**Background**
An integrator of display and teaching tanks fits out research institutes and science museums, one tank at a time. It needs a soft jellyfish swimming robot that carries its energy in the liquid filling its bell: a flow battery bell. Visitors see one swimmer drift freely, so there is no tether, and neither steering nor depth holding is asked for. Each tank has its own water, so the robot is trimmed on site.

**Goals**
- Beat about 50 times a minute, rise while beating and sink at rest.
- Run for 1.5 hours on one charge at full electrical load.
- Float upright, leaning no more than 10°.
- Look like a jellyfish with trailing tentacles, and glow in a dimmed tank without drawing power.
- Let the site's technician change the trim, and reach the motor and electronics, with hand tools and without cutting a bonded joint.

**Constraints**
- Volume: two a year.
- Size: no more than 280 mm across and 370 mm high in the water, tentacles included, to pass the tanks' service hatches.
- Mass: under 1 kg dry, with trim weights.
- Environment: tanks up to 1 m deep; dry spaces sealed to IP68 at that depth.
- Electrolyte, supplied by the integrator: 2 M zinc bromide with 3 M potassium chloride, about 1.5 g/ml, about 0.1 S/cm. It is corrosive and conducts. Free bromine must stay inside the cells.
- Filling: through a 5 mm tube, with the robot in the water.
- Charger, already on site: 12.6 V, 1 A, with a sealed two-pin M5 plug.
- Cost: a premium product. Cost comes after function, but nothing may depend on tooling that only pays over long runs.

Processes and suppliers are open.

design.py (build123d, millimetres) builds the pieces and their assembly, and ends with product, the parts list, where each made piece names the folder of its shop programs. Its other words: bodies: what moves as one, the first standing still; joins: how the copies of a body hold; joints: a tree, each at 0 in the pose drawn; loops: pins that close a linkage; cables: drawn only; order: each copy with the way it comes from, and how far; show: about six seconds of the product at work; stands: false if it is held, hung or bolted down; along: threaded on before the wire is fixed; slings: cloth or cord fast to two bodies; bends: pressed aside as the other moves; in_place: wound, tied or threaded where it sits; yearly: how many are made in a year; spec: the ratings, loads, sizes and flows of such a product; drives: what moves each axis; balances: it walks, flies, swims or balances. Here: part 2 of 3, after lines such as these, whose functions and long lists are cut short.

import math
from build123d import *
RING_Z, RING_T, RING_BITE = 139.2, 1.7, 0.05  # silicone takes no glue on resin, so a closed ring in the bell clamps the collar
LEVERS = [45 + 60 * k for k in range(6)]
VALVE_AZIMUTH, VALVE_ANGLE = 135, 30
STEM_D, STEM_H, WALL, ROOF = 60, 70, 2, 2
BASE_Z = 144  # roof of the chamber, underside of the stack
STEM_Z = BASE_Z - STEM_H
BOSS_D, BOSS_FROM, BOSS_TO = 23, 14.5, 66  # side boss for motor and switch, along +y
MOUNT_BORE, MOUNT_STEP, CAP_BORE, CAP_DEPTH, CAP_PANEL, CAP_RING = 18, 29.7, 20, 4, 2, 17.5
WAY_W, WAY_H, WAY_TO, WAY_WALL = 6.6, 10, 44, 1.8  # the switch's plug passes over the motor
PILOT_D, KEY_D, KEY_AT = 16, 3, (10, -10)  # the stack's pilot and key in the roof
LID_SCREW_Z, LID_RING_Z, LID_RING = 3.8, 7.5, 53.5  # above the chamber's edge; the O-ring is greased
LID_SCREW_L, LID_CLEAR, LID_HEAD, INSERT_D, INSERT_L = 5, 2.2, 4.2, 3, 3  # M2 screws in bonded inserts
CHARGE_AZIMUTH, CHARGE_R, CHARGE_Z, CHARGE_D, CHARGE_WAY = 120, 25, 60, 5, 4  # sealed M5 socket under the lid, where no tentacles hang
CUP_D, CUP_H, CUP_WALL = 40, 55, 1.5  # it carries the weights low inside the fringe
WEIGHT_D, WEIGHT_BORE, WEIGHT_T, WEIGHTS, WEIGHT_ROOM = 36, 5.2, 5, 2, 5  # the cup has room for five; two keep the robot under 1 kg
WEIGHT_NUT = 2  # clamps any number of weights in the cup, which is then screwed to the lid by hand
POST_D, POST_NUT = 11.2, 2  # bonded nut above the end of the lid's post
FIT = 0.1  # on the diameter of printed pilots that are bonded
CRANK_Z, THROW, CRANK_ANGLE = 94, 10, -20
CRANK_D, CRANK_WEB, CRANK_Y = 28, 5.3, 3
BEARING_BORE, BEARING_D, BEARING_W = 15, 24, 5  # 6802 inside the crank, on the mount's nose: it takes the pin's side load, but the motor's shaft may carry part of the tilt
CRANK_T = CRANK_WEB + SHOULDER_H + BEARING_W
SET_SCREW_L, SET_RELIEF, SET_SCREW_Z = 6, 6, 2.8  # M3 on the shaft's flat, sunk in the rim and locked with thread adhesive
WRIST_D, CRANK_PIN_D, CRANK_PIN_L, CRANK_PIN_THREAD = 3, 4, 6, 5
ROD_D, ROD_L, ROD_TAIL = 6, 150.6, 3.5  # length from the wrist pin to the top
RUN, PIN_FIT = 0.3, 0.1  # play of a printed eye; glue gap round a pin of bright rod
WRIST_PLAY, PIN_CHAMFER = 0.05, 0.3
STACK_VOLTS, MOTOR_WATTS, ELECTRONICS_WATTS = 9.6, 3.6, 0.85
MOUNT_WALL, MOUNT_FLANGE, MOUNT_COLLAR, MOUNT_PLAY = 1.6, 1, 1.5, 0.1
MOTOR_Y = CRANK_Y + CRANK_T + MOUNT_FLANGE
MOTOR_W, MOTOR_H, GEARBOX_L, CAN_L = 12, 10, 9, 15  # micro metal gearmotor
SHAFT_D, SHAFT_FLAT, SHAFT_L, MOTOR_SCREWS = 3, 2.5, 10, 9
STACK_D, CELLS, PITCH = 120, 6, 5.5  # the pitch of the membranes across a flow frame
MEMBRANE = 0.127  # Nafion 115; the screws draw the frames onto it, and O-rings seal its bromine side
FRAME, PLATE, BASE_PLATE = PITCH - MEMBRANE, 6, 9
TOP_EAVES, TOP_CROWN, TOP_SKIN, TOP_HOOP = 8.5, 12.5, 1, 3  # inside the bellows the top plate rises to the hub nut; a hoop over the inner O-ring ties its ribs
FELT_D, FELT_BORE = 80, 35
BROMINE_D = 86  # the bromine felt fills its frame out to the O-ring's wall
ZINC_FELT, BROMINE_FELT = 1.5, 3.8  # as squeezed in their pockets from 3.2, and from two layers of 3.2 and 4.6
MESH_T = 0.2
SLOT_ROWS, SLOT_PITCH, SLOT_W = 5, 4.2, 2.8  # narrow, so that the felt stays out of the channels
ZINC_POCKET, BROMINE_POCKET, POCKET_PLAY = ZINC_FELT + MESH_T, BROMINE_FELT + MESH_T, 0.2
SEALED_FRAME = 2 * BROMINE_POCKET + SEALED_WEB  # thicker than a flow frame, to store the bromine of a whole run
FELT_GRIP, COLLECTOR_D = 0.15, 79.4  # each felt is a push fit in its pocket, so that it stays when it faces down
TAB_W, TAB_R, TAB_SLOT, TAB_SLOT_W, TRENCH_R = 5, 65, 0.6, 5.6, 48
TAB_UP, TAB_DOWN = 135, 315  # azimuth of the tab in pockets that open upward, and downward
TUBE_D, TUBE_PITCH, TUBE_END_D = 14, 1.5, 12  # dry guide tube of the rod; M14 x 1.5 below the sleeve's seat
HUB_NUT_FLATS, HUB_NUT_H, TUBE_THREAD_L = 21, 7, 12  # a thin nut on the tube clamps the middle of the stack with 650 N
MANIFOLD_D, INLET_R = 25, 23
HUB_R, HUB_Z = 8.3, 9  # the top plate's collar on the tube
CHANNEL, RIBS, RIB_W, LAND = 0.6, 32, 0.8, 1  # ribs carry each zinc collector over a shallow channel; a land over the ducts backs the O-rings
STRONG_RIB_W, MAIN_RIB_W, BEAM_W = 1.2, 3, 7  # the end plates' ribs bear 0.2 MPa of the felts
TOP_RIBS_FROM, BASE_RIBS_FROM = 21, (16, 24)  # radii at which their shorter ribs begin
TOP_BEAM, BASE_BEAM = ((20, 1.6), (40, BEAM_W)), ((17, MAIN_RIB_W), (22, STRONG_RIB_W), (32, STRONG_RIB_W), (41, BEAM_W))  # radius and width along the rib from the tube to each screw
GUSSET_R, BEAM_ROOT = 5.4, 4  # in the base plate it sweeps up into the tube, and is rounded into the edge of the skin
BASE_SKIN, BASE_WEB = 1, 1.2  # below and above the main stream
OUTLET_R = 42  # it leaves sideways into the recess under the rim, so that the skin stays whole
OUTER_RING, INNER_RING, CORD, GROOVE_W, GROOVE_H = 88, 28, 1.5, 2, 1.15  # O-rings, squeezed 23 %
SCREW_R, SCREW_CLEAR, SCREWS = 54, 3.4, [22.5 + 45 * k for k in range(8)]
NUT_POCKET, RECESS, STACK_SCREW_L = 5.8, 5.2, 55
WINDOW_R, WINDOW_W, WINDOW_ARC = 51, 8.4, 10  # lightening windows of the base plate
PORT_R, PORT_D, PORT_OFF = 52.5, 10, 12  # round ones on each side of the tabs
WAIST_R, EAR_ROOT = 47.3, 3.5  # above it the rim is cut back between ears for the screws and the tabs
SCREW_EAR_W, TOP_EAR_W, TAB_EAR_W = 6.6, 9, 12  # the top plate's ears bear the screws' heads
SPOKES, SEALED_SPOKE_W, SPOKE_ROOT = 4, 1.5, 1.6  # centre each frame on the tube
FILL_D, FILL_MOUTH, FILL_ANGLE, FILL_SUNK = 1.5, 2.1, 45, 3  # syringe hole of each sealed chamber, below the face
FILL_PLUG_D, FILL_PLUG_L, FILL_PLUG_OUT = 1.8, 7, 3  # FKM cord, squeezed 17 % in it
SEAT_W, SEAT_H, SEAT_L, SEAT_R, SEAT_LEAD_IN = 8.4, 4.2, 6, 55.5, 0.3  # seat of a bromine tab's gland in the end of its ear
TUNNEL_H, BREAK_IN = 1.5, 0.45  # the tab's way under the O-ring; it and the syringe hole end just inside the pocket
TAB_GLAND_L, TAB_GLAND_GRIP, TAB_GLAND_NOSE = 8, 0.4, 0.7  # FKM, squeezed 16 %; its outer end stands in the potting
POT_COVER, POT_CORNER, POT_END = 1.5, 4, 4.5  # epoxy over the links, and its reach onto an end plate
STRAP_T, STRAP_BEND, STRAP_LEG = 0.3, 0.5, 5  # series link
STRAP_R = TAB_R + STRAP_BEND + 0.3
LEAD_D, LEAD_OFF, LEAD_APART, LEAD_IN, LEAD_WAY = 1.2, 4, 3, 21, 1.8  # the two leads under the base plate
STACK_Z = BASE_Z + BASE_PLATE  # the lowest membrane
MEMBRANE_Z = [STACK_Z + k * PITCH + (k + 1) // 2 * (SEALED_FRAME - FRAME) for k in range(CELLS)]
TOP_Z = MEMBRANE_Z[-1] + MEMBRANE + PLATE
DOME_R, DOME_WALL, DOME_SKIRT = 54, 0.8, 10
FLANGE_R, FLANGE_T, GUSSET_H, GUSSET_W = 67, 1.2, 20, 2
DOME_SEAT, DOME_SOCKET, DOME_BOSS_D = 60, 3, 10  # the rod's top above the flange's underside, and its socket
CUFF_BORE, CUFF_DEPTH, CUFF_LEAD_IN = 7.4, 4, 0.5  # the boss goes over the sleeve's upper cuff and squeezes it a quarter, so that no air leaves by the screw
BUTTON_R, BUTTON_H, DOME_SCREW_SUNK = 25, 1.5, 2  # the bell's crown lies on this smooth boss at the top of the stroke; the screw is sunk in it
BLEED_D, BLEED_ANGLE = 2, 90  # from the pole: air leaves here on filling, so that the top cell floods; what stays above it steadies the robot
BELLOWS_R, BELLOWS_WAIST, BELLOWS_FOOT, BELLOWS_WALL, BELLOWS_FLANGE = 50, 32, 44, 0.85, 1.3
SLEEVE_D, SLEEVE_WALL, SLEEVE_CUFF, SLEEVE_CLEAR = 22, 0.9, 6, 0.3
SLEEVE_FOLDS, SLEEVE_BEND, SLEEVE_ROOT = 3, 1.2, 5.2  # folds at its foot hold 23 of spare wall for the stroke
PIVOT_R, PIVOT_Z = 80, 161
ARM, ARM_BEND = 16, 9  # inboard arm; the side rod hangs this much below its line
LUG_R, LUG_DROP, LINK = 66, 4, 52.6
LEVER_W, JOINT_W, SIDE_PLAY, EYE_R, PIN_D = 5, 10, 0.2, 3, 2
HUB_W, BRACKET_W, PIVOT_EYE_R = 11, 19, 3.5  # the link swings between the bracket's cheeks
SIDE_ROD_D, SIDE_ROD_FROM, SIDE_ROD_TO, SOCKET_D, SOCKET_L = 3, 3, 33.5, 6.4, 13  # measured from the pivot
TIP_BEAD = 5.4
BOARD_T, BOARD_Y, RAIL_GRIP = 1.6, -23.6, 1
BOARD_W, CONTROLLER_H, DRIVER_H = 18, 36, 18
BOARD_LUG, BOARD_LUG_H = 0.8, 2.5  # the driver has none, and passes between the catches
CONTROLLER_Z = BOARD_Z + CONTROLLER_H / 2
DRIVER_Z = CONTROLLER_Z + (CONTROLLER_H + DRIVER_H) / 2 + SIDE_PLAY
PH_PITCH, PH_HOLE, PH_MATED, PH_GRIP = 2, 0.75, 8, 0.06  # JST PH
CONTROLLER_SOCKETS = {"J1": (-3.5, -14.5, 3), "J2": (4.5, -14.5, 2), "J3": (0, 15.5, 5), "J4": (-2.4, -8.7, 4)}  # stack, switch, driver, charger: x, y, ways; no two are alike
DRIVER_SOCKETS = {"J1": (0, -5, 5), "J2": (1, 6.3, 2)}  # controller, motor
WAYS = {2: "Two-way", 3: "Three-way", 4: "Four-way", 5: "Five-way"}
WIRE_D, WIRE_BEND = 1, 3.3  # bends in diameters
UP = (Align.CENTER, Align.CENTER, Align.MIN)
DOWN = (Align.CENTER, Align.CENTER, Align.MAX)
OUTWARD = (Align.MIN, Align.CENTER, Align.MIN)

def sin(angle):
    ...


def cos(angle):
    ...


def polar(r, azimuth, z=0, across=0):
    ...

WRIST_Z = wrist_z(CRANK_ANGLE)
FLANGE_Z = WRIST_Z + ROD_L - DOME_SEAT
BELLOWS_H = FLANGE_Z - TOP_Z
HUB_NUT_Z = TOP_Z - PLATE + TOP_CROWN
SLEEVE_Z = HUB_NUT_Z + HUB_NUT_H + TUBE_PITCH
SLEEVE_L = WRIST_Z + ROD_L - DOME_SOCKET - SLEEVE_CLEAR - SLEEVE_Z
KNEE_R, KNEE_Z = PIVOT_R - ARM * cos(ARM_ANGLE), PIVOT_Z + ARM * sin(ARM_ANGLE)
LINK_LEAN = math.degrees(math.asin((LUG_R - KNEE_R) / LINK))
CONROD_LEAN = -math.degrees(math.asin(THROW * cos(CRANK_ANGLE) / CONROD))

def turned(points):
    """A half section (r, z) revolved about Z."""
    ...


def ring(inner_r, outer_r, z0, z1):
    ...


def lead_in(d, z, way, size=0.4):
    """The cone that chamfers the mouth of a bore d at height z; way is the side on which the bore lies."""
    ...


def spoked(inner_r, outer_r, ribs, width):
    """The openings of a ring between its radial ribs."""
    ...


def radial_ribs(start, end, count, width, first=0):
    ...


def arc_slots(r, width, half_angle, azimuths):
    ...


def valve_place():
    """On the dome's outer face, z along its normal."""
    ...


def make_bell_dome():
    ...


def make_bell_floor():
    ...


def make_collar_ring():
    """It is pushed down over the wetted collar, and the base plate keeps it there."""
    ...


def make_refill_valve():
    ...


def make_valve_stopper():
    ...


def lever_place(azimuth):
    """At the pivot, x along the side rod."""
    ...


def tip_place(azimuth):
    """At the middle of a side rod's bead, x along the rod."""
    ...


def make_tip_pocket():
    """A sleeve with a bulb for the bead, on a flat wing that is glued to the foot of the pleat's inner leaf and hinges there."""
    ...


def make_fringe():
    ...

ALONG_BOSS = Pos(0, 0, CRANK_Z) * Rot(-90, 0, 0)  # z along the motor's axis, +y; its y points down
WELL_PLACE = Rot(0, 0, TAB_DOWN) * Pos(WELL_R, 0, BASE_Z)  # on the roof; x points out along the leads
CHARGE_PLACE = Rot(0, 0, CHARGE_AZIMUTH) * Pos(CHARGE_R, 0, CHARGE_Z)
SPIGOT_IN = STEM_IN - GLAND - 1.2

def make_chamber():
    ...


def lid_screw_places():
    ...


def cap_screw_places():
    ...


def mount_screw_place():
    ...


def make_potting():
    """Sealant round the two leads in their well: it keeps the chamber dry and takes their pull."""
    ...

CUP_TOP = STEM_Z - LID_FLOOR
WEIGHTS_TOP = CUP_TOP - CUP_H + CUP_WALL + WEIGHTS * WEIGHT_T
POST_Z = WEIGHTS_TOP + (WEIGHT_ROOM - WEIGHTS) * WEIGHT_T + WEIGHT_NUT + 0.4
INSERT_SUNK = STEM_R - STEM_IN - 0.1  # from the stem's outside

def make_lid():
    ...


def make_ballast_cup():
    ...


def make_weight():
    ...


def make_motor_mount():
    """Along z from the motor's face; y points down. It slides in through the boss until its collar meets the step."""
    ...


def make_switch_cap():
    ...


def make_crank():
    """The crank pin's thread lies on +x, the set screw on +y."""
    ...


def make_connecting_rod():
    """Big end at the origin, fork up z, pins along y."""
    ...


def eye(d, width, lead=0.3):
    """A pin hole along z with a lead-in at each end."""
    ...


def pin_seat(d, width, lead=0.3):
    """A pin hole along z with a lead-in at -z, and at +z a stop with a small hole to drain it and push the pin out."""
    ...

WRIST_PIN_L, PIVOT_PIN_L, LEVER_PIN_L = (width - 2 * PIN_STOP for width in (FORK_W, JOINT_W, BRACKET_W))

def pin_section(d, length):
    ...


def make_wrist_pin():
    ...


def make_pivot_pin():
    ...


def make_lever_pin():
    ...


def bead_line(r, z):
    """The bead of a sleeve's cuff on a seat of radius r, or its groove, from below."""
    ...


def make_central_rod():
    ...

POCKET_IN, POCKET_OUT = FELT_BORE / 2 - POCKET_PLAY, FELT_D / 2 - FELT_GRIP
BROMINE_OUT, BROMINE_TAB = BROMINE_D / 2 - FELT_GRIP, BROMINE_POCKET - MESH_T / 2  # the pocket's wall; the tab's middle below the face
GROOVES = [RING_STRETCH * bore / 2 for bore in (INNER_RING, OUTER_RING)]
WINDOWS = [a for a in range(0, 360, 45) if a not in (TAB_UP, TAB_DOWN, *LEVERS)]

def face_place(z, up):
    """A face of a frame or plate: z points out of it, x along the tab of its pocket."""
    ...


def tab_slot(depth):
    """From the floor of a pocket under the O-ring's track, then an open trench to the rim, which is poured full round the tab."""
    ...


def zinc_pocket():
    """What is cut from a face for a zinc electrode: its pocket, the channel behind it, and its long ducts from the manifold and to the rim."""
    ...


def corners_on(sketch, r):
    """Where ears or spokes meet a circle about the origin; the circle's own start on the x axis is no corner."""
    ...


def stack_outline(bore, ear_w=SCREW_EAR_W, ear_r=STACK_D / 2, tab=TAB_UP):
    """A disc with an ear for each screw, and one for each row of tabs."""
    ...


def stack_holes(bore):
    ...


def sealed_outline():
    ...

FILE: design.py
def bromine_pocket():
    """What is cut from a face for a bromine electrode: its pocket, the O-rings' grooves, the tab's tunnel and gland seat, and the syringe hole."""
    ear_end, end = Plane.YZ.offset(SEAT_R).shift_origin((SEAT_R, 0, -BROMINE_TAB)), BROMINE_OUT - BREAK_IN
    with BuildPart() as room:
        add([ring(POCKET_IN, BROMINE_OUT, -BROMINE_POCKET, 0), *[ring(r, r + GROOVE_W, -GROOVE_H, 0) for r in GROOVES]])
        for width, height, depth, taper in ((TAB_SLOT_W, TUNNEL_H, SEAT_R - end, 0), (SEAT_W, SEAT_H, SEAT_L, 0), (SEAT_W + 2 * SEAT_LEAD_IN, SEAT_H + 2 * SEAT_LEAD_IN, SEAT_LEAD_IN, 45)):
            with BuildSketch(ear_end):
                SlotOverall(width, height)
            extrude(amount=-depth, taper=taper)
        with Locations(Rot(0, 0, FILL_ANGLE) * Pos(0, 0, -FILL_SUNK) * Rot(0, 90, 0)):
            add([ring(0, FILL_D / 2, end, WAIST_R), lead_in(FILL_D, WAIST_R, -1, (FILL_MOUTH - FILL_D) / 2)])
    return room.part


def make_sealed_frame():
    """Holds the bromine sides of two mirrored cells; the upper one's tab leaves along +x."""
    outline, pocket = sealed_outline(), bromine_pocket()
    with BuildPart() as frame:
        extrude(outline, SEALED_FRAME)
        add([Pos(0, 0, SEALED_FRAME) * pocket, Rot(0, 180, 0) * pocket], mode=Mode.SUBTRACT)
    return frame.part


def make_flow_frame():
    """Holds the zinc sides of two mirrored cells; the web between them is closed, since they stand a cell's voltage apart."""
    outline, pocket = stack_outline(MANIFOLD_D), zinc_pocket()
    with BuildPart() as frame:
        extrude(outline, FRAME)
        with PolarLocations((TUBE_D + RUN) / 2, SPOKES):
            Box((MANIFOLD_D - TUBE_D) / 2, STRONG_RIB_W, FRAME, align=OUTWARD)
        add([face_place(FRAME, True) * pocket, face_place(0, False) * pocket], mode=Mode.SUBTRACT)
    return frame.part


def lever_bracket():
    """One lever's two cheeks on the base plate's rim, along x."""
    pivot, rim = PIVOT_Z - BASE_Z, STACK_D / 2
    with BuildPart() as bracket:
        with BuildSketch(Plane.XZ):
            with BuildLine():
                Polyline((PIVOT_R - 2, pivot + 2.8), (rim + 0.6, PLATE + 1), (rim - 3, PLATE), (rim - 3, 0), (rim + 5, 0), (PIVOT_R + 2.4, pivot - 2.4), close=True)
            make_face()
            with Locations((PIVOT_R, pivot)):
                Circle(PIVOT_EYE_R)
        extrude(amount=BRACKET_W / 2, both=True)
        with Locations((rim - 3, 0, 2)):
            Box(PIVOT_R, HUB_W + 2 * SIDE_PLAY, 2 * pivot, align=OUTWARD, mode=Mode.SUBTRACT)
        add(Pos(PIVOT_R, 0, pivot) * Rot(90, 0, 0) * pin_seat(PIN_D + PIN_FIT, BRACKET_W), mode=Mode.SUBTRACT)
    return bracket.part


BASE_DUCT = BASE_PLATE - ZINC_POCKET - CHANNEL - BASE_WEB - BASE_SKIN


def screw_beams(start, end, widths):
    """An end plate's eight ribs that run to the screws, seen from above."""
    side = [(r, width / 2) for r, width in ((start, widths[0][1]), *widths, (end, BEAM_W))]
    with BuildSketch() as beams:
        with PolarLocations(0, len(SCREWS), SCREWS[0]):
            Polygon(*[(r, -half) for r, half in side], *side[::-1], align=None)
    return beams.sketch


def main_stream():
    """The room between the base plate's skin and web: the manifold's foot, and radial ducts whose ends open into the bell."""
    (middle, short), end, roof = BASE_RIBS_FROM, OUTLET_R + BEAM_ROOT, BASE_SKIN + BASE_DUCT
    beams = screw_beams(TUBE_D / 2 - 1, end + 1, BASE_BEAM)
    ribs = [radial_ribs(middle, end + 1, RIBS // 4, STRONG_RIB_W), radial_ribs(short, end + 1, RIBS // 2, STRONG_RIB_W, 360 / RIBS)]
    with BuildPart() as room:
        add(turned([(TUBE_D / 2, BASE_SKIN), (end, BASE_SKIN), (end, RECESS), (POCKET_OUT, RECESS), (POCKET_OUT - 2, roof), (MANIFOLD_D / 2, roof), (MANIFOLD_D / 2, BASE_PLATE), (TUBE_D / 2, BASE_PLATE)]))
        for row in ribs:
            extrude(row, roof, mode=Mode.SUBTRACT)
        extrude(beams, BASE_PLATE, mode=Mode.SUBTRACT)
        with BuildSketch():  # the skin rises over the key and the leads
            Polygon(*[polar(r, TAB_DOWN, 0, way * half)[:2] for r, half, way in ((11, 3.2, -1), (end + 1, 9.4, -1), (end + 1, 9.4, 1), (11, 3.2, 1))], align=None)
        extrude(amount=LEAD_WAY + BASE_SKIN, mode=Mode.SUBTRACT)
    return room.part


def tube_gusset():
    """The hollow sweep from the top of a rib into the guide tube, along x."""
    with BuildPart() as gusset:
        with BuildSketch(Plane.XZ):
            with Locations((TUBE_D / 2 - 0.2, BASE_PLATE)):
                Rectangle(GUSSET_R, GUSSET_R, align=Align.MIN)
                with Locations((GUSSET_R, GUSSET_R)):
                    Circle(GUSSET_R, mode=Mode.SUBTRACT)
        extrude(amount=MAIN_RIB_W / 2, both=True)
    return gusset.part


def make_base_plate():
    seat, guide, end = SLEEVE_Z - BASE_Z, (ROD_D + RUN) / 2, TUBE_END_D / 2
    top = seat + SLEEVE_CUFF - SLEEVE_CLEAR
    holes, bracket, pocket, stream, gusset = stack_holes(TUBE_D), lever_bracket(), zinc_pocket(), main_stream(), tube_gusset()
    windows = arc_slots(WINDOW_R, WINDOW_W, WINDOW_ARC, WINDOWS)
    with BuildSketch() as recess:
        add(spoked(OUTLET_R, STACK_D / 2 - 2, len(SCREWS), BEAM_W).rotate(Axis.Z, SCREWS[0]))
        fillet(corners_on(recess, OUTLET_R), BEAM_ROOT)
        with PolarLocations(SCREW_R, len(SCREWS), SCREWS[0]):
            Circle(4.7, mode=Mode.SUBTRACT)
    with BuildPart() as plate:
        with BuildSketch():
            Circle(STACK_D / 2)
            add(holes, mode=Mode.SUBTRACT)
        extrude(amount=BASE_PLATE)
        with PolarLocations(0, len(LEVERS), LEVERS[0]):
            add(bracket)
        extrude(recess.sketch, RECESS, mode=Mode.SUBTRACT)
        extrude(windows, BASE_PLATE, mode=Mode.SUBTRACT)
        with Locations(*[polar(PORT_R, tab + way * PORT_OFF) for tab in (TAB_UP, TAB_DOWN) for way in (1, -1)]):
            Cylinder(PORT_D / 2, BASE_PLATE, align=UP, mode=Mode.SUBTRACT)
        # pilot and guide tube, with the hub nut's thread and the sleeve's seat: the rod bears at its two ends
        add(turned([(guide + 0.4, -ROOF), (PILOT_D / 2 - 0.5, -ROOF), ((PILOT_D - FIT) / 2, 0.5 - ROOF), ((PILOT_D - FIT) / 2, 0), (TUBE_D / 2, 0), (TUBE_D / 2, seat - TUBE_D / 2 + end), (end, seat),
                    *bead_line(end, seat + SLEEVE_CUFF / 2), (end, top - 0.6), (end - 0.6, top), (guide + 0.4, top), (guide, top - 0.4), (guide, top - 20), (guide + 0.7, top - 22), (guide + 0.7, 18), (guide, 16), (guide, 0.4 - ROOF)]))
        add(stream, mode=Mode.SUBTRACT)
        with PolarLocations(0, len(SCREWS), SCREWS[0]):
            add(gusset)
        with BuildSketch():
            with PolarLocations(SCREW_R, len(SCREWS), SCREWS[0]):
                RegularPolygon(2.85, 6, major_radius=False)
        extrude(amount=NUT_POCKET, mode=Mode.SUBTRACT)
        with Locations(KEY_AT):
            Cylinder(KEY_D / 2, LEAD_WAY, align=UP, mode=Mode.SUBTRACT)
        with BuildSketch():  # groove of the two leads
            near, far = (LEAD_IN, (LEAD_APART + LEAD_WAY) / 2), (STACK_D / 2 + 1, LEAD_OFF + LEAD_WAY / 2)
            Polygon(*[polar(r, TAB_DOWN, 0, way * half)[:2] for (r, half), way in ((near, -1), (far, -1), (far, 1), (near, 1))], align=None)
        extrude(amount=LEAD_WAY, mode=Mode.SUBTRACT)
        add(face_place(BASE_PLATE, True) * pocket, mode=Mode.SUBTRACT)
    return plate.part


def make_top_plate():
    """The main stream enters between its ribs, runs inward behind the top electrode, and turns down the manifold."""
    outline, tab = stack_outline(TUBE_D + RUN, TOP_EAR_W), face_place(0, False) * tab_slot(ZINC_POCKET)
    bore, manifold, skin = (TUBE_D + RUN) / 2, MANIFOLD_D / 2, TOP_CROWN - TOP_SKIN
    inlet = skin - (TOP_CROWN - TOP_EAVES) * (INLET_R - manifold) / (POCKET_OUT - manifold)
    ribs = [screw_beams(bore, BELLOWS_FOOT, TOP_BEAM), radial_ribs(bore, BELLOWS_FOOT, RIBS // 4, STRONG_RIB_W), radial_ribs(TOP_RIBS_FROM, BELLOWS_FOOT, RIBS // 2, STRONG_RIB_W, 360 / RIBS)]
    with BuildPart() as room:
        add(turned([(0, 0), (manifold, 0), (manifold, TOP_HOOP), (POCKET_IN, TOP_HOOP), (POCKET_IN, ZINC_POCKET), (POCKET_OUT - 1, ZINC_POCKET), (POCKET_OUT - 1, TOP_CROWN), (INLET_R, TOP_CROWN),
                    (INLET_R, inlet), (manifold, skin), (HUB_R, skin), (HUB_R, HUB_Z), (0, HUB_Z)]))
        for row in ribs:
            extrude(row, TOP_CROWN, mode=Mode.SUBTRACT)
        add([ring(POCKET_IN, POCKET_OUT, 0, ZINC_POCKET), turned([(0, 0), (manifold, 0), (manifold, LAND), (HUB_R, HUB_Z), (0, HUB_Z)])])  # the electrode's pocket, and the manifold's head
    with BuildPart() as plate:
        extrude(outline, PLATE)
        add(turned([(bore, PLATE), (BELLOWS_FOOT, PLATE), (POCKET_OUT, TOP_EAVES), (manifold, TOP_CROWN), (bore, TOP_CROWN)]))  # crown, and pilot of the bellows
        add([room.part, tab], mode=Mode.SUBTRACT)
        add(lead_in(2 * bore, HUB_Z, 1, 0.3), mode=Mode.SUBTRACT)
    return plate.part


def make_membrane():
    outline = stack_outline(MANIFOLD_D)
    with BuildPart() as membrane:
        extrude(outline, MEMBRANE)
    return membrane.part


def felt_ring(d, thickness):
    with BuildPart() as felt:
        with BuildSketch():
            Circle(d / 2)
            Circle(FELT_BORE / 2, mode=Mode.SUBTRACT)
        extrude(amount=thickness)
    return felt.part


def make_zinc_felt():
    return felt_ring(FELT_D, ZINC_FELT)


def make_bromine_felt():
    return felt_ring(BROMINE_D, BROMINE_FELT)


def make_collector():
    with BuildPart() as collector:
        with BuildSketch():
            Circle(COLLECTOR_D / 2)
            Circle(FELT_BORE / 2, mode=Mode.SUBTRACT)
            with Locations((FELT_D / 2 - 1, 0)):
                Rectangle(TAB_R - FELT_D / 2 + 1, TAB_W, align=(Align.MIN, Align.CENTER))
            for row in range(SLOT_ROWS):
                r = (COLLECTOR_D + FELT_BORE) / 4 + (row - (SLOT_ROWS - 1) / 2) * SLOT_PITCH
                add(arc_slots(r, SLOT_W, SCREWS[0] - math.degrees(SLOT_W / r), SCREWS), mode=Mode.SUBTRACT)
        extrude(amount=MESH_T)
    return collector.part


SHORT_LINK, LONG_LINK = (frame + MEMBRANE + MESH_T + way * (BROMINE_POCKET - ZINC_POCKET) for frame, way in ((SEALED_FRAME, -1), (FRAME, 1)))  # over a zinc tab and the next bromine tab


def series_link(inside):
    """A clip over two tabs; its back stands on x = 0, its legs point to -x."""
    with BuildPart() as link:
        with BuildSketch(Plane.XZ):
            with Locations((-STRAP_LEG, 0)):
                RectangleRounded(2 * (STRAP_LEG + STRAP_T), inside + 2 * STRAP_T, STRAP_BEND + STRAP_T)
                RectangleRounded(2 * STRAP_LEG, inside, STRAP_BEND, mode=Mode.SUBTRACT)
                Rectangle(2 * STRAP_LEG + 2, 2 * inside, align=(Align.MAX, Align.CENTER), mode=Mode.SUBTRACT)
        extrude(amount=TAB_W / 2, both=True)
    return link.part


def make_short_series_link():
    return series_link(SHORT_LINK)


def make_long_series_link():
    return series_link(LONG_LINK)


def make_fill_seal():
    with BuildPart() as seal:
        Cylinder(FILL_PLUG_D / 2, FILL_PLUG_L, align=UP)
    return seal.part


def make_tab_gland():
    """It is pushed over a bromine tab, which is wetted with FKM cement, to the floor of its seat."""
    with BuildPart() as gland:
        with BuildSketch():
            SlotOverall(SEAT_W + 2 * TAB_GLAND_GRIP, SEAT_H + 2 * TAB_GLAND_GRIP, rotation=90)
        extrude(amount=TAB_GLAND_L)
        chamfer(gland.edges().filter_by(Plane.XY), TAB_GLAND_NOSE)
        Box(MESH_T, TAB_W, TAB_GLAND_L, align=UP, mode=Mode.SUBTRACT)
    return gland.part


def make_tab_potting():
    """Epoxy that fills the slot and the trench round a zinc tab, from the pocket to the rim."""
    slot = tab_slot(ZINC_POCKET)
    with BuildPart() as potting:
        add(slot)
        add(ring(POCKET_OUT, STACK_D / 2, -ZINC_POCKET, 0), mode=Mode.INTERSECT)
        with Locations((0, 0, -ZINC_POCKET)):
            Box(TAB_R, TAB_W, MESH_T, align=OUTWARD, mode=Mode.SUBTRACT)
    return potting.part


def potted_row(azimuth, low, high, leads=()):
    """A bar of epoxy on one row of ears. It shuts in the tabs, their links, the glands' ends and the leads' bare ends, and lies between the ears of the resin layers."""
    out, gland = STRAP_R + STRAP_T + POT_COVER, make_tab_gland()
    links = [link_place(k) * link for link, faces in ((make_short_series_link(), SHORT_LINKS), (make_long_series_link(), LONG_LINKS)) for k in faces]
    with BuildPart() as bar:
        with Locations((SEAT_R, 0, low)):
            Box(out - SEAT_R, TAB_EAR_W, high - low, align=OUTWARD)
        fillet(bar.edges().filter_by(Axis.Z).group_by(Axis.X)[-1], POT_CORNER)
        fillet(bar.edges().filter_by(Plane.XY), POT_COVER)  # the bell's floor brushes it
        Cylinder(STACK_D / 2, high, align=UP, mode=Mode.SUBTRACT)
        with Locations(*[(SEAT_R, 0, z) for z in FRAME_Z[::2]]):
            Box(STACK_D / 2 - SEAT_R + 1, TAB_EAR_W, SEALED_FRAME, align=OUTWARD)
    with BuildPart() as potting:
        add(Rot(0, 0, azimuth) * bar.part)
        add([*links, *[gland_place(k) * gland for k in SEALED]], mode=Mode.SUBTRACT)
        with Locations(*COLLECTORS):
            Box(TAB_R, TAB_W, MESH_T, align=OUTWARD, mode=Mode.SUBTRACT)
        for corners in leads:
            with BuildLine() as way:
                FilletPolyline(*corners, radius=WIRE_BEND * LEAD_D)
            with BuildSketch(Plane.XY.offset(corners[-1][2])):
                with Locations(corners[-1][:2]):
                    Circle(LEAD_D / 2)
            sweep(path=way.line, mode=Mode.SUBTRACT)
    return potting.part


def make_link_potting():
    return potted_row(TAB_UP, STACK_Z - POT_END, TOP_Z - PLATE + POT_COVER)


def make_lead_potting():
    return potted_row(TAB_DOWN, STACK_Z - POT_COVER, TOP_Z - PLATE + POT_END, [lead_corners(*lead) for lead in (PLUS_LEAD, MINUS_LEAD)])


# ---------------------------------------------------------------- pump and levers


def make_pump_dome():
    """The flange's underside lies on z = 0."""
    boss_z, inner, top = DOME_SEAT - DOME_SOCKET, DOME_R - DOME_WALL, DOME_SKIRT + DOME_R + BUTTON_H
    mouth, cuff = boss_z - CUFF_DEPTH, CUFF_BORE / 2
    in_wall = math.sqrt((DOME_R - DOME_WALL / 2) ** 2 - (GUSSET_H - DOME_SKIRT) ** 2)
    with BuildPart() as lug:
        with BuildSketch(Plane.XZ):
            with Locations((LUG_R, -LUG_DROP)):
                Circle(EYE_R)
            with BuildLine():
                Polyline((LUG_R - EYE_R, -LUG_DROP), (LUG_R + EYE_R, -LUG_DROP), (FLANGE_R - 0.5, FLANGE_T), (LUG_R - 6, FLANGE_T), (LUG_R - 6, 0), close=True)
            make_face()
        extrude(amount=LEVER_W / 2, both=True)
        with BuildSketch(Plane.XZ):
            with BuildLine():
                Polyline((FLANGE_R - 0.5, 0), (FLANGE_R - 0.5, FLANGE_T), (in_wall, GUSSET_H), (DOME_R - DOME_WALL / 2, DOME_SKIRT), (DOME_R - DOME_WALL / 2, 0), close=True)
            make_face()
        extrude(amount=GUSSET_W / 2, both=True)
        add(Pos(LUG_R, 0, -LUG_DROP) * Rot(90, 0, 0) * eye(PIN_D + RUN, LEVER_W), mode=Mode.SUBTRACT)
    with BuildPart() as dome:
        with BuildSketch(Plane.XZ):
            with Locations((0, DOME_SKIRT)):
                Circle(DOME_R)
                Circle(inner, mode=Mode.SUBTRACT)
                Rectangle(DOME_R, DOME_R, align=Align.MIN, mode=Mode.INTERSECT)
            with Locations((inner, 0)):
                Rectangle(DOME_WALL, DOME_SKIRT, align=Align.MIN)
            with Locations((BELLOWS_FOOT - 1.5, 0)):
                Rectangle(FLANGE_R - BELLOWS_FOOT + 1.5, FLANGE_T, align=Align.MIN)
            with Locations((BELLOWS_FOOT - 1.5, -0.8)):  # pilot of the bellows
                Rectangle(1.5, 0.8, align=Align.MIN)
            with Locations((0, mouth)):
                Rectangle(DOME_BOSS_D / 2, CUFF_DEPTH + DOME_SOCKET + 3, align=Align.MIN)
            with BuildSketch(Plane.XY, mode=Mode.PRIVATE) as button:
                with Locations((0, top - BUTTON_R)):
                    Circle(BUTTON_R)
                with Locations((0, top - BUTTON_H - 2.3)):
                    Rectangle(BUTTON_R, BUTTON_R, align=Align.MIN, mode=Mode.INTERSECT)
            add(button.sketch)
        revolve(axis=Axis.Z)
        socket, sunk = (ROD_D + PIN_FIT) / 2, top - DOME_SCREW_SUNK
        add(turned([(0, mouth), (cuff + CUFF_LEAD_IN, mouth), (cuff, mouth + 2 * CUFF_LEAD_IN), (cuff, boss_z), (socket + 0.4, boss_z), (socket, boss_z + 0.4), (socket, DOME_SEAT),
                    (1.7, DOME_SEAT), (1.7, sunk), (3.1, sunk), (3.1, top - 0.8), (4.4, top), (0, top)]), mode=Mode.SUBTRACT)
        with Locations(Rot(0, 0, VALVE_AZIMUTH) * Pos(0, 0, DOME_SKIRT) * Rot(0, BLEED_ANGLE, 0) * Pos(0, 0, DOME_R)):
            Cylinder(BLEED_D / 2, 4 * DOME_WALL, mode=Mode.SUBTRACT)
        with PolarLocations(0, len(LEVERS), LEVERS[0]):
            add(lug.part)
    return dome.part


def bellows_lines():
    """Outer and inner face of the fold, from the foot up, with a glue flange at each end."""
    h, t, root = BELLOWS_H, BELLOWS_FLANGE, BELLOWS_FLANGE + BELLOWS_WALL
    slope = (h / 2 - root) / (BELLOWS_R - 3 - BELLOWS_WAIST)
    across = BELLOWS_WALL * math.hypot(1, slope) / slope
    outer = [(BELLOWS_R, 0), (BELLOWS_R, t), (BELLOWS_R - 3 + across, root), (BELLOWS_WAIST + across, h / 2)]
    inner = [(BELLOWS_FOOT, 0), (BELLOWS_FOOT, t), (BELLOWS_R - 3, t), (BELLOWS_R - 3, root), (BELLOWS_WAIST, h / 2)]
    return [side + [(r, h - z) for r, z in side[-2::-1]] for side in (outer, inner)]

def make_bellows():
    outer, inner = bellows_lines()
    with BuildPart() as bellows:
        add(turned(outer + inner[::-1]))
    return bellows.part


def spindle(inside, past=0):
    """The rod sleeve's outer body, or the room in it: a cuff on the tube, the folds, the spindle and a cuff on the rod."""
    t, b = SLEEVE_WALL / 2 * (-1 if inside else 1), SLEEVE_BEND
    foot, neck = ((d + PIN_FIT + SLEEVE_WALL) / 2 for d in (TUBE_END_D, ROD_D))
    crest, start, end = (SLEEVE_D - SLEEVE_WALL) / 2, SLEEVE_CUFF, SLEEVE_L - SLEEVE_CUFF + 0.6 * t
    folded = start + 4 * b * SLEEVE_FOLDS
    foot_bead, neck_bead = (bead_line(r + t, z) if inside else [] for r, z in ((foot, SLEEVE_CUFF / 2), (neck, SLEEVE_L - SLEEVE_CUFF / 2)))
    with BuildPart() as body:
        with BuildSketch(Plane.XZ):
            with BuildLine():
                Polyline((neck + t, end), *neck_bead, (neck + t, SLEEVE_L + past), (0, SLEEVE_L + past), (0, -past), (foot + t, -past), *foot_bead, (foot + t, start))
                at = RadiusArc((foot + t, start), (foot + b, start + b - t), b - t) @ 1
                for k in range(SLEEVE_FOLDS):
                    z = start + (4 * k + 2) * b
                    Line(at, (crest - b, z - b - t))
                    ThreePointArc((crest - b, z - b - t), (crest + t, z), (crest - b, z + b + t))
                    root = SLEEVE_ROOT if k < SLEEVE_FOLDS - 1 else foot
                    Line((crest - b, z + b + t), (root + b, z + b + t))
                    if k < SLEEVE_FOLDS - 1:
                        at = ThreePointArc((root + b, z + b + t), (root + t, z + 2 * b), (root + b, z + 3 * b - t)) @ 1
                RadiusArc((foot + b, folded - b + t), (foot + t, folded), b - t)
                at = Line((foot + t, folded), (foot + t, folded + 0.5 - 0.6 * t)) @ 1
                ThreePointArc(at, (crest + t, folded + 0.42 * (SLEEVE_L - SLEEVE_CUFF - folded)), (neck + t, end))
            make_face()
        revolve(axis=Axis.Z)
    return body.part


def make_rod_sleeve():
    outside, room = spindle(False), spindle(True, 1)
    with BuildPart() as sleeve:
        add(outside)
        add(room, mode=Mode.SUBTRACT)
    return sleeve.part


def make_lever():
    """Pivot at the origin, the side rod's socket along +x."""
    knee, mouth = (-ARM * cos(ARM_BEND), -ARM * sin(ARM_BEND)), SIDE_ROD_FROM + SOCKET_L
    with BuildPart() as lever:
        with BuildSketch(Plane.XZ):
            SlotCenterPoint((knee[0] / 2, knee[1] / 2), (0, 0), 2 * EYE_R)
        extrude(amount=LEVER_W / 2, both=True)
        Cylinder(PIVOT_EYE_R + 0.5, HUB_W, rotation=(90, 0, 0))
        with BuildSketch(Plane.YZ):
            RectangleRounded(SOCKET_D, SOCKET_D, 1)
        extrude(amount=mouth)
        for (x, z), width in (((0, 0), HUB_W), (knee, LEVER_W)):
            add(Pos(x, 0, z) * Rot(90, 0, 0) * eye(PIN_D + RUN, width), mode=Mode.SUBTRACT)
        with Locations(Pos(SIDE_ROD_FROM) * Rot(0, 90, 0)):
            Cylinder((SIDE_ROD_D + PIN_FIT) / 2, SOCKET_L, align=UP, mode=Mode.SUBTRACT)
        add(Rot(0, 90, 0) * lead_in(SIDE_ROD_D + PIN_FIT, mouth, -1, PIN_CHAMFER), mode=Mode.SUBTRACT)
    return lever.part


def make_link():
    """A strip with a fork at each end; the lower pin lies on the origin."""
    with BuildPart() as link:
        with BuildSketch(Plane.XZ):
            with Locations((0, LINK / 2)):
                Rectangle(2.4, LINK)
            with Locations((0, 0), (0, LINK)):
                Circle(EYE_R - 0.2)
        extrude(amount=JOINT_W / 2, both=True)
        for z, depth in ((0, 7), (LINK, 4.5)):
            with Locations((0, 0, z)):
                Box(10, LEVER_W + 2 * SIDE_PLAY, 2 * depth, mode=Mode.SUBTRACT)
            add(Pos(0, 0, z) * Rot(90, 0, 0) * pin_seat(PIN_D + PIN_FIT, JOINT_W), mode=Mode.SUBTRACT)
    return link.part


def make_side_rod():
    with BuildPart() as rod:
        add(turned(pin_section(SIDE_ROD_D, SIDE_ROD_TO - SIDE_ROD_FROM)))
    return rod.part


def make_tip_bead():
    with BuildPart() as bead:  # keeps the side rod from piercing the bell
        Sphere(TIP_BEAD / 2)
        Cylinder((SIDE_ROD_D + PIN_FIT) / 2, TIP_BEAD, align=DOWN, mode=Mode.SUBTRACT)
    return bead.part


# ---------------------------------------------------------------- boards


def socket_pins(x, y, ways):
    return [(x + (k - (ways - 1) / 2) * PH_PITCH, y) for k in range(ways)]


def board_outline(height, lug=0):
    """Its corners; the controller has a ramped lug on each side of its lower edge."""
    x, y = BOARD_W / 2, height / 2
    side = [(x + lug, -y), (x + lug, BOARD_LUG_H - y), (x, BOARD_LUG_H + 2 * lug - y), (x, y)] if lug else [(x, -y), (x, y)]
    return side + [(-x, y) for x, y in side[::-1]]


def bare_board(outline, sockets):
    with BuildPart() as board:
        with BuildSketch():
            Polygon(*outline, align=None)
            with Locations(*[p for socket in sockets.values() for p in socket_pins(*socket)]):
                Circle(PH_HOLE / 2, mode=Mode.SUBTRACT)
        extrude(amount=BOARD_T)
    return board.part


def make_controller_board():
    return bare_board(board_outline(CONTROLLER_H, BOARD_LUG), CONTROLLER_SOCKETS)


def make_driver_board():
    return bare_board(board_outline(DRIVER_H), DRIVER_SOCKETS)


def board_place(z):
    """The parts face the chamber's centre."""
    return Plane((0, BOARD_Y, z), x_dir=(-1, 0, 0), z_dir=(0, 1, 0)).location


# ---------------------------------------------------------------- bought parts


def make_motor():
    end = -GEARBOX_L - CAN_L
    with BuildPart() as motor:
        Box(MOTOR_W, MOTOR_H, 1.5, align=DOWN)
        with Locations((0, 0, 1 - GEARBOX_L)):
            Box(MOTOR_W, MOTOR_H, 1, align=DOWN)
        with Locations(*[(way * (MOTOR_W / 2 - 1.1), way * (1.1 - MOTOR_H / 2), -0.5) for way in (1, -1)]):
            Cylinder(1, GEARBOX_L - 1, align=DOWN)  # posts between the plates
        with Locations((-1.8, -1.8, 0.8 - GEARBOX_L)):
            Cylinder(2.9, 3.2, align=UP)  # middle gears
        Cylinder(2, 0.8, align=UP)  # bush
        Cylinder(SHAFT_D / 2 + 0.03, 4, mode=Mode.SUBTRACT)
        with GridLocations(MOTOR_SCREWS, 0, 2, 1):
            Cylinder(0.8, 4, mode=Mode.SUBTRACT)
        with BuildSketch(Plane.XY.offset(-GEARBOX_L)):
            Circle(MOTOR_W / 2)
            Rectangle(MOTOR_W + 1, MOTOR_H, mode=Mode.INTERSECT)
        extrude(amount=-CAN_L)
        with Locations((0, 0, end)):
            Cylinder(2.5, 1, align=DOWN)  # rear bearing
        with Locations((-4, 0, end), (4, 0, end)):
            Box(0.4, 1.8, 3, align=DOWN)  # terminals
    return motor.part


def make_motor_shaft():
    with BuildPart() as shaft:
        with Locations((0, 0, -4.5)):
            Cylinder(SHAFT_D / 2 - 0.01, SHAFT_L + 4.5, align=UP)
            Cylinder(3.3, 2.8, align=UP)  # last gear
        with Locations((0, SHAFT_FLAT - SHAFT_D / 2, 1)):
            Box(SHAFT_D, SHAFT_D, SHAFT_L, align=(Align.CENTER, Align.MIN, Align.MIN), mode=Mode.SUBTRACT)
    return shaft.part


def make_switch():
    with BuildPart() as body:
        add(turned([(0, -18), (5, -18), (5, -12), (6, -12), (6, 0), (7, 0), (7, 0.7), (6.2, 1.5), (4.6, 1.5), (4.6, -2.6), (0, -2.6)]))
        with Locations((-2.5, 0, -18), (2.5, 0, -18)):
            Box(0.5, 2.2, 5, align=DOWN)  # solder tabs
    return body.part


def make_switch_button():
    with BuildPart() as button:
        with Locations((0, 0, -1)):
            Cylinder(4.5, 2.8, align=UP)
        fillet(button.edges().sort_by(Axis.Z)[-1], 0.25)
    return button.part


def nut(flats, d, height):
    with BuildPart() as part:
        with BuildSketch():
            RegularPolygon(flats / 2, 6, major_radius=False)
            Circle(d / 2, mode=Mode.SUBTRACT)
        extrude(amount=height)
    return part.part


def make_bearing_inner():
    with BuildPart() as part:
        add(ring(BEARING_BORE / 2, 8.95, 0, BEARING_W))
    return part.part


def make_bearing_outer():
    with BuildPart() as part:
        add(ring(9.2, BEARING_D / 2, 0, BEARING_W))
        chamfer(part.edges().filter_by(GeomType.CIRCLE).group_by(SortBy.RADIUS)[-1], 0.3)
    return part.part


def make_charge_socket():
    """Its hexagon bears on z = 0, and its mating thread points down."""
    with BuildPart() as socket:
        add(turned([(0, -2), (1.9, -2), (1.9, -6.5), (CHARGE_D / 2, -6.5), (CHARGE_D / 2, 6), (0, 6)]))
        with BuildSketch():
            RegularPolygon(3.5, 6, major_radius=False, rotation=30)
        extrude(amount=-2)
        with GridLocations(0, 1.8, 1, 2):  # contacts, with solder cups behind
            with Locations((0, 0, -5.5)):
                Cylinder(0.3, 14, align=UP)
    return socket.part


def make_charge_cap():
    with BuildPart() as cap:
        add(turned([(0, -7), (2.9, -7), (3.3, -6.6), (3.3, 0), (CHARGE_D / 2, 0), (CHARGE_D / 2, -4.7), (0, -4.7)]))
    return cap.part


def socket_screw(d, length, head, key, top):
    """head: the half section from the shank round to the axis; top: its height."""
    with BuildPart() as screw:
        add(turned([(0, -length), (0.38 * d, -length), (d / 2, 0.12 * d - length), *head]))
        with BuildSketch(Plane.XY.offset(top)):
            RegularPolygon(key / 2, 6, major_radius=False)
        extrude(amount=-0.5 * d, mode=Mode.SUBTRACT)
    return screw.part


def cap_screw(d, length, head_d, key):
    return socket_screw(d, length, [(d / 2, 0), (head_d / 2, 0), (head_d / 2, 0.9 * d), (head_d / 2 - 0.08 * d, d), (0, d)], key, d)


def make_ballast_screw():
    return socket_screw(4, 35, [(2, 0), (3.8, 0), (3.8, 0.35), (3.4, 0.9), (2.6, 1.7), (1.6, 2.2), (0, 2.2)], 2.5, 2.2)


def make_dome_screw():
    return socket_screw(3, 10, [(1.5, 0), (2.85, 0), (2.85, 0.25), (2.6, 0.66), (2, 1.25), (1.2, 1.65), (0, 1.65)], 2, 1.65)


def make_lid_screw():
    return socket_screw(2, LID_SCREW_L + 0.2, [(1, -1.1), (1.9, -0.2), (0, -0.2)], 1.3, -0.2)


def make_set_screw():
    return socket_screw(3, SET_SCREW_L, [(1.5, 0), (0, 0)], 1.5, 0)


def make_cover_screw():
    return socket_screw(2.2, 6.5, [(1.1, -1.2), (2.1, -0.2), (0, -0.2)], 1.3, -0.2)


def make_crank_pin():
    """Shoulder screw 4 x 6, M3; the shoulder seats on z = 0. Like the screws of motor, mount and dome, it is locked with thread adhesive."""
    r, top = CRANK_PIN_D / 2, CRANK_PIN_L + 3
    return socket_screw(3, CRANK_PIN_THREAD, [(1.5, -0.8), (1.1, -0.8), (1.1, 0), (r, 0), (r, CRANK_PIN_L), (3.5, CRANK_PIN_L), (3.5, top - 0.3), (3.2, top), (0, top)], 2, top)


def o_ring(bore):
    with BuildPart() as part:
        Torus((bore + CORD) / 2, CORD / 2)
    return part.part


def plug_outline(ways, grip=0):
    with BuildSketch() as outline:
        with Locations((0, -0.55)):
            Rectangle(ways * PH_PITCH + 0.8 + grip, 3.4 + grip)
        with Locations((0, 1.4)):
            Rectangle(ways * PH_PITCH - 1, 0.6)  # polarising rib
    return outline.sketch


def make_socket(ways):
    """JST PH header; its pins stand on y = 0."""
    outline = plug_outline(ways)
    with BuildPart() as socket:
        with Locations((0, -0.55, 0)):
            Box(ways * PH_PITCH + 1.9, 4.5, 6, align=UP)
        extrude(Pos(0, 0, 1.5) * outline, 4.5, mode=Mode.SUBTRACT)
        with Locations(*[(x, y, -3.4) for x, y in socket_pins(0, 0, ways)]):
            Box(0.5, 0.5, 8.5, align=UP)
    return socket.part


def make_plug(ways):
    outline = plug_outline(ways, PH_GRIP)
    with BuildPart() as plug:
        extrude(Pos(0, 0, 1.5) * outline, 4.5)
        with Locations((0, -0.55, 6)):
            Box(ways * PH_PITCH + 1.8, 4.5, PH_MATED - 6, align=UP)
        with Locations(*[(x, y, 1.5) for x, y in socket_pins(0, 0, ways)]):
            Box(0.5, 0.5, 3.8, align=UP, mode=Mode.SUBTRACT)
    return plug.part


# ---------------------------------------------------------------- places

FRAME_Z = [z + MEMBRANE for z in MEMBRANE_Z[:-1]]  # sealed and flow frames in turn, from below
FACES = [face_place(z + MEMBRANE * side, not side) for z in MEMBRANE_Z for side in (0, 1)]  # below and above each membrane
SEALED = [k for k in range(2 * CELLS) if k % 4 in (1, 2)]
SHORT_LINKS, LONG_LINKS = range(0, 2 * CELLS - 2, 4), range(3, 2 * CELLS - 2, 4)  # each joins this zinc side to the next cell's bromine side, two faces up
COLLECTORS = [face * Pos(0, 0, -(BROMINE_POCKET if k in SEALED else ZINC_POCKET)) for k, face in enumerate(FACES)]
TAB_Z = [(place * Pos(0, 0, MESH_T / 2)).position.Z for place in COLLECTORS]
PLUS_LEAD, MINUS_LEAD = (1, -1), (2 * CELLS - 1, 1)  # the tab of each, and the side on which it runs down
CRANK_PLACE = ALONG_BOSS * Pos(0, 0, CRANK_Y) * Rot(0, 0, -CRANK_ANGLE)
CRANK_PIN = (THROW * cos(CRANK_ANGLE), 0, CRANK_Z + THROW * sin(CRANK_ANGLE))
MOTOR_PLACE = ALONG_BOSS * Pos(0, 0, MOTOR_Y) * Rot(0, 180, 0)
BEARING_PLACE = ALONG_BOSS * Pos(0, 0, CRANK_Y + CRANK_T - BEARING_W)
SWITCH_PLACE = ALONG_BOSS * Pos(0, 0, BOSS_TO + CAP_PANEL)
SOCKETS = [(z, *socket) for z, sockets in ((CONTROLLER_Z, CONTROLLER_SOCKETS), (DRIVER_Z, DRIVER_SOCKETS)) for socket in sockets.values()]
PIN_AT = [(KNEE_R, KNEE_Z), (LUG_R, FLANGE_Z - LUG_DROP)]


def link_place(k):
    return Rot(0, 0, TAB_DOWN if k % 2 else TAB_UP) * Pos(STRAP_R, 0, (TAB_Z[k] + TAB_Z[k + 2]) / 2)


def gland_place(k):
    return FACES[k] * Pos(SEAT_R - SEAT_L, 0, -BROMINE_TAB) * Rot(0, 90, 0)


def fill_place(k):
    return FACES[k] * Rot(0, 0, FILL_ANGLE) * Pos(WAIST_R + FILL_PLUG_OUT - FILL_PLUG_L, 0, -FILL_SUNK) * Rot(0, 90, 0)


def lead_corners(tab, side):
    """From its tab down the stack's side."""
    top, out = TAB_Z[tab] + LEAD_D / 2 + MESH_T / 2, TAB_R - 2
    return [polar(out, TAB_DOWN, top), polar(out, TAB_DOWN, top, side * LEAD_OFF), polar(out, TAB_DOWN, BASE_Z + LEAD_WAY / 2, side * LEAD_OFF)]


def socket_places(ways):
    return [board_place(z) * Pos(x, y, BOARD_T) for z, x, y, n in SOCKETS if n == ways]


if __name__ == "__main__":
    sealed_frame, flow_frame, membrane, collector = make_sealed_frame(), make_flow_frame(), make_membrane(), make_collector()
    zinc_felt, bromine_felt, short_link, long_link = make_zinc_felt(), make_bromine_felt(), make_short_series_link(), make_long_series_link()
    outer_ring, inner_ring, fill_seal = o_ring(OUTER_RING), o_ring(INNER_RING), make_fill_seal()
    tab_gland, tab_potting = make_tab_gland(), make_tab_potting()
    stack_screw, stack_washer, stack_nut = cap_screw(3, STACK_SCREW_L, 5.5, 2.5), ring(1.6, 3.5, 0, 0.5), nut(5.5, 3, 2.4)
    lever, link, side_rod, pivot_pin = make_lever(), make_link(), make_side_rod(), make_pivot_pin()
    lever_pin, tip_bead, tip_pocket = make_lever_pin(), make_tip_bead(), make_tip_pocket()
    motor_screw, cover_screw, weight = cap_screw(1.6, 3, 3, 1.5), make_cover_screw(), make_weight()
    lid_screw, lid_insert = make_lid_screw(), ring(1, INSERT_D / 2, -INSERT_L, 0)
    socket, plug = {ways: make_socket(ways) for ways in WAYS}, {ways: make_plug(ways) for ways in WAYS}
    assembly = Compound(children=[
        make_chamber(),  # Chamber-1
        make_bell_dome(),  # Bell dome-1
        make_bell_floor(),  # Bell floor-1
        Pos(0, 0, RING_Z) * make_collar_ring(),  # Collar ring-1
        make_fringe(),  # Fringe-1
        valve_place() * make_refill_valve(),  # Refill valve-1
        valve_place() * make_valve_stopper(),  # Valve stopper-1
        *[tip_place(a) * tip_pocket for a in LEVERS],  # Tip pocket
        Pos(0, 0, BASE_Z) * make_base_plate(),  # Base plate-1
        *[Pos(0, 0, z) * Rot(0, 0, TAB_UP) * sealed_frame for z in FRAME_Z[::2]],  # Sealed frame
        *[Pos(0, 0, z) * flow_frame for z in FRAME_Z[1::2]],  # Flow frame
        Pos(0, 0, TOP_Z - PLATE) * make_top_plate(),  # Top plate-1
        Pos(0, 0, HUB_NUT_Z) * nut(HUB_NUT_FLATS, TUBE_D, HUB_NUT_H),  # Hub nut-1
        *[Pos(0, 0, z) * membrane for z in MEMBRANE_Z],  # Membrane
        *[place * collector for place in COLLECTORS],  # Collector
        *[face * Pos(0, 0, -ZINC_FELT) * zinc_felt for k, face in enumerate(FACES) if k not in SEALED],  # Zinc felt
        *[FACES[k] * Pos(0, 0, -BROMINE_FELT) * bromine_felt for k in SEALED],  # Bromine felt
        *[FACES[k] * Pos(0, 0, CORD / 2 - GROOVE_H) * outer_ring for k in SEALED],  # Outer O-ring
        *[FACES[k] * Pos(0, 0, CORD / 2 - GROOVE_H) * inner_ring for k in SEALED],  # Inner O-ring
        *[fill_place(k) * fill_seal for k in SEALED],  # Fill seal
        *[gland_place(k) * tab_gland for k in SEALED],  # Tab gland
        *[face * tab_potting for k, face in enumerate(FACES) if k not in SEALED],  # Tab potting
        *[link_place(k) * short_link for k in SHORT_LINKS],  # Short series link
        *[link_place(k) * long_link for k in LONG_LINKS],  # Long series link
        make_link_potting(),  # Link potting-1
        make_lead_potting(),  # Lead potting-1
        WELL_PLACE * make_potting(),  # Potting-1
        *[Pos(polar(SCREW_R, a, TOP_Z + 0.5)) * stack_screw for a in SCREWS],  # Stack screw
        *[Pos(polar(SCREW_R, a, TOP_Z)) * stack_washer for a in SCREWS],  # Stack washer
        *[Pos(polar(SCREW_R, a, BASE_Z + NUT_POCKET - 2.4)) * Rot(0, 0, a) * stack_nut for a in SCREWS],  # Stack nut
        Pos(0, 0, TOP_Z) * make_bellows(),  # Bellows-1
        Pos(0, 0, SLEEVE_Z) * make_rod_sleeve(),  # Rod sleeve-1
        Pos(0, 0, FLANGE_Z) * make_pump_dome(),  # Pump dome-1
        Pos(0, 0, WRIST_Z) * make_central_rod(),  # Central rod-1
        Pos(0, 0, FLANGE_Z + DOME_SKIRT + DOME_R + BUTTON_H - DOME_SCREW_SUNK) * make_dome_screw(),  # Dome screw-1
        *[lever_place(a) * lever for a in LEVERS],  # Lever
        *[lever_place(a) * Pos(SIDE_ROD_FROM) * Rot(0, 90, 0) * side_rod for a in LEVERS],  # Side rod
        *[tip_place(a) * Rot(0, 90, 0) * tip_bead for a in LEVERS],  # Tip bead
        *[Rot(0, 0, a) * Pos(KNEE_R, 0, KNEE_Z) * Rot(0, LINK_LEAN, 0) * link for a in LEVERS],  # Link
        *[Rot(0, 0, a) * Pos(r, PIVOT_PIN_L / 2, z) * Rot(90, 0, 0) * pivot_pin for r, z in PIN_AT for a in LEVERS],  # Pivot pin
        *[Rot(0, 0, a) * Pos(PIVOT_R, LEVER_PIN_L / 2, PIVOT_Z) * Rot(90, 0, 0) * lever_pin for a in LEVERS],  # Lever pin
        Pos(CRANK_PIN) * Rot(0, CONROD_LEAN, 0) * make_connecting_rod(),  # Connecting rod-1
        Pos(0, WRIST_PIN_L / 2, WRIST_Z) * Rot(90, 0, 0) * make_wrist_pin(),  # Wrist pin-1
        CRANK_PLACE * make_crank(),  # Crank-1
        CRANK_PLACE * Pos(THROW, 0, 0) * Rot(180, 0, 0) * make_crank_pin(),  # Crank pin-1
        CRANK_PLACE * Pos(0, SHAFT_FLAT - SHAFT_D / 2 + SET_SCREW_L, SET_SCREW_Z) * Rot(-90, 0, 0) * make_set_screw(),  # Set screw-1
        BEARING_PLACE * make_bearing_outer(),  # Bearing outer ring-1
        BEARING_PLACE * make_bearing_inner(),  # Bearing inner ring-1
        ALONG_BOSS * Pos(0, 0, MOTOR_Y) * make_motor_mount(),  # Motor mount-1
        mount_screw_place() * cap_screw(2.5, 6, 4.5, 2),  # Mount screw-1
        MOTOR_PLACE * make_motor(),  # Gearmotor-1
        MOTOR_PLACE * Rot(0, 0, CRANK_ANGLE) * make_motor_shaft(),  # Gearmotor shaft-1
        *[MOTOR_PLACE * Pos(way * MOTOR_SCREWS / 2, 0, MOUNT_WALL) * motor_screw for way in (1, -1)],  # Motor screw
        ALONG_BOSS * Pos(0, 0, BOSS_TO) * make_switch_cap(),  # Switch cap-1
        SWITCH_PLACE * make_switch(),  # Switch-1
        SWITCH_PLACE * make_switch_button(),  # Switch button-1
        SWITCH_PLACE * Pos(0, 0, -CAP_PANEL - CAP_DEPTH - 3) * nut(14, 12, 3),  # Switch nut-1
        ALONG_BOSS * Pos(0, 0, BOSS_TO - CAP_DEPTH / 2) * o_ring(CAP_RING),  # Cap O-ring-1
        board_place(CONTROLLER_Z) * make_controller_board(),  # Controller board-1
        board_place(DRIVER_Z) * make_driver_board(),  # Driver board-1
        *[place * socket[2] for place in socket_places(2)],  # Two-way socket
        *[place * socket[3] for place in socket_places(3)],  # Three-way socket
        *[place * socket[4] for place in socket_places(4)],  # Four-way socket
        *[place * socket[5] for place in socket_places(5)],  # Five-way socket
        *[place * plug[2] for place in socket_places(2)],  # Two-way plug
        *[place * plug[3] for place in socket_places(3)],  # Three-way plug
        *[place * plug[4] for place in socket_places(4)],  # Four-way plug
        *[place * plug[5] for place in socket_places(5)],  # Five-way plug
        make_lid(),  # Lid-1
        Pos(0, 0, STEM_Z + LID_RING_Z) * o_ring(LID_RING),  # Lid O-ring-1
        *[place * Pos(0, 0, -INSERT_SUNK) * lid_insert for place in lid_screw_places()],  # Lid insert
        *[place * lid_screw for place in lid_screw_places()],  # Lid screw
        *[place * cover_screw for place in cap_screw_places()],  # Cover screw
        CHARGE_PLACE * make_charge_socket(),  # Charge socket-1
        CHARGE_PLACE * Pos(0, 0, -2) * make_charge_cap(),  # Charge cap-1
        Pos(0, 0, CUP_TOP - CUP_H) * make_ballast_cup(),  # Ballast cup-1
        *[Pos(0, 0, WEIGHTS_TOP - (WEIGHTS - k) * WEIGHT_T) * weight for k in range(WEIGHTS)],  # Weight
        Pos(0, 0, WEIGHTS_TOP) * nut(7, 4, WEIGHT_NUT),  # Weight nut-1
        Pos(0, 0, CUP_TOP - CUP_H) * Rot(180, 0, 0) * make_ballast_screw(),  # Ballast screw-1
        Pos(0, 0, POST_Z + POST_NUT) * nut(7, 4, 3.2),  # Ballast nut-1
    ])


def copies(name, count, first=1):
    return [f"{name}-{k}" for k in range(first, first + count)]


def made(material, finish, **more):
    return {"material": material, "finish": finish, **more}


def thread(male, d, pitch, start, end):
    return {"male": male, "d": d, "pitch": pitch, "from": start, "to": end}


def wire(d, colour, *corners):
    """A wire through its corners, each rounded to a little over three diameters."""
    points, through = [Vector(c) for c in corners], []
    ways = [(b - a).normalized() for a, b in zip(points, points[1:])]
    through.append((points[0], ways[0]))
    for corner, into, out in zip(points[1:], ways, ways[1:]):
        back = WIRE_BEND * d * math.tan(math.radians(into.get_angle(out)) / 2)
        through += [(corner - into * back, into), (corner + out * back, out)]
    through.append((points[-1], ways[-1]))
    return {"d": d, "finish": f"{colour} plastic", "through": [["frame", [round(v, 2) for v in p], [round(v, 3) for v in way]] for p, way in through]}


def into_plug(board_z, socket, pin, clear=0):
    """The corner in front of one pin of a plug, and the point where the wire enters it."""
    x, y = socket_pins(*socket)[pin]
    return [tuple((board_place(board_z) * Pos(x, y, BOARD_T + PH_MATED + out)).position) for out in (4.2 + clear, 0)]


def stack_lead(tab, side, pin, colour):
    """From its tab down the stack's side, through the well, and by a spare loop over the lid's floor into its plug."""
    low, loop = BASE_Z + LEAD_WAY / 2, STEM_Z + 4 + side * LEAD_D
    corner, end = into_plug(CONTROLLER_Z, CONTROLLER_SOCKETS["J1"], pin, 0.7 - 0.7 * side)
    down = polar(LEAD_IN, TAB_DOWN, low, side * LEAD_APART / 2)
    return wire(LEAD_D, colour, *lead_corners(tab, side), down,
                (*down[:2], BASE_Z - 14), (down[0], corner[1], CRANK_Z), (down[0], corner[1], loop), (*corner[:2], loop), corner, end)


def boss_wire(x, y, rise_y, height, round_x, plug, colour):
    """From a terminal in the boss, through the way over the motor, round the crank and into its plug."""
    lane, above = (WAY_W / 2 - WIRE_D, 1.3) if abs(x) > WAY_W / 2 else (WIRE_D, 3)  # the motor's lie outside and below the switch's
    lane, over, (corner, end) = math.copysign(lane, x), CRANK_Z + MOTOR_H / 2 + above, plug
    tail = [(round_x, corner[1], height)] if abs(height - corner[2]) > 1 else []
    return wire(WIRE_D, colour, (x, y, CRANK_Z + 0.8), (x, y, over), (lane, rise_y, over), (lane, rise_y, height), (round_x, rise_y, height), *tail, (round_x, *corner[1:]), corner, end)


def charge_wire(side, pin, colour):
    """From the charging socket round the lid's floor, which leaves slack to take the lid off, and up into its plug."""
    across, low = side * 0.9, STEM_Z + 3.6 + 0.9 * side
    corner, end = into_plug(CONTROLLER_Z, CONTROLLER_SOCKETS["J4"], pin, 0.7 - 0.7 * side)
    way = SPIGOT_IN - CHARGE_WAY / 2
    return wire(WIRE_D, colour, polar(CHARGE_R, CHARGE_AZIMUTH, CHARGE_Z + 8.5, across), polar(way, CHARGE_AZIMUTH, CUP_TOP, across), polar(way, CHARGE_AZIMUTH, low, across),
                polar(way - 2.5 + side, 160, low), (-16.5 - side, -1, low), (-16.5 - side, corner[1], corner[2] + 8 + side), (*corner[:2], corner[2] + 8 + side), corner, end)


GLOW, STEM_GLOW, WHITE, STEM = "#14bcc6 rubber", "#0a9ca2 rubber", "#e6e8ea plastic", "#0b5058 plastic"
MOTOR = f"micro metal gear motor 380:1 with carbon brushes, 6 V, 85 rpm, 0.5 N m stall, {MOTOR_WATTS} W"
SWITCH = "sealed panel push button 12 mm, latching, flush, 2 A, IP68, with panel gasket"
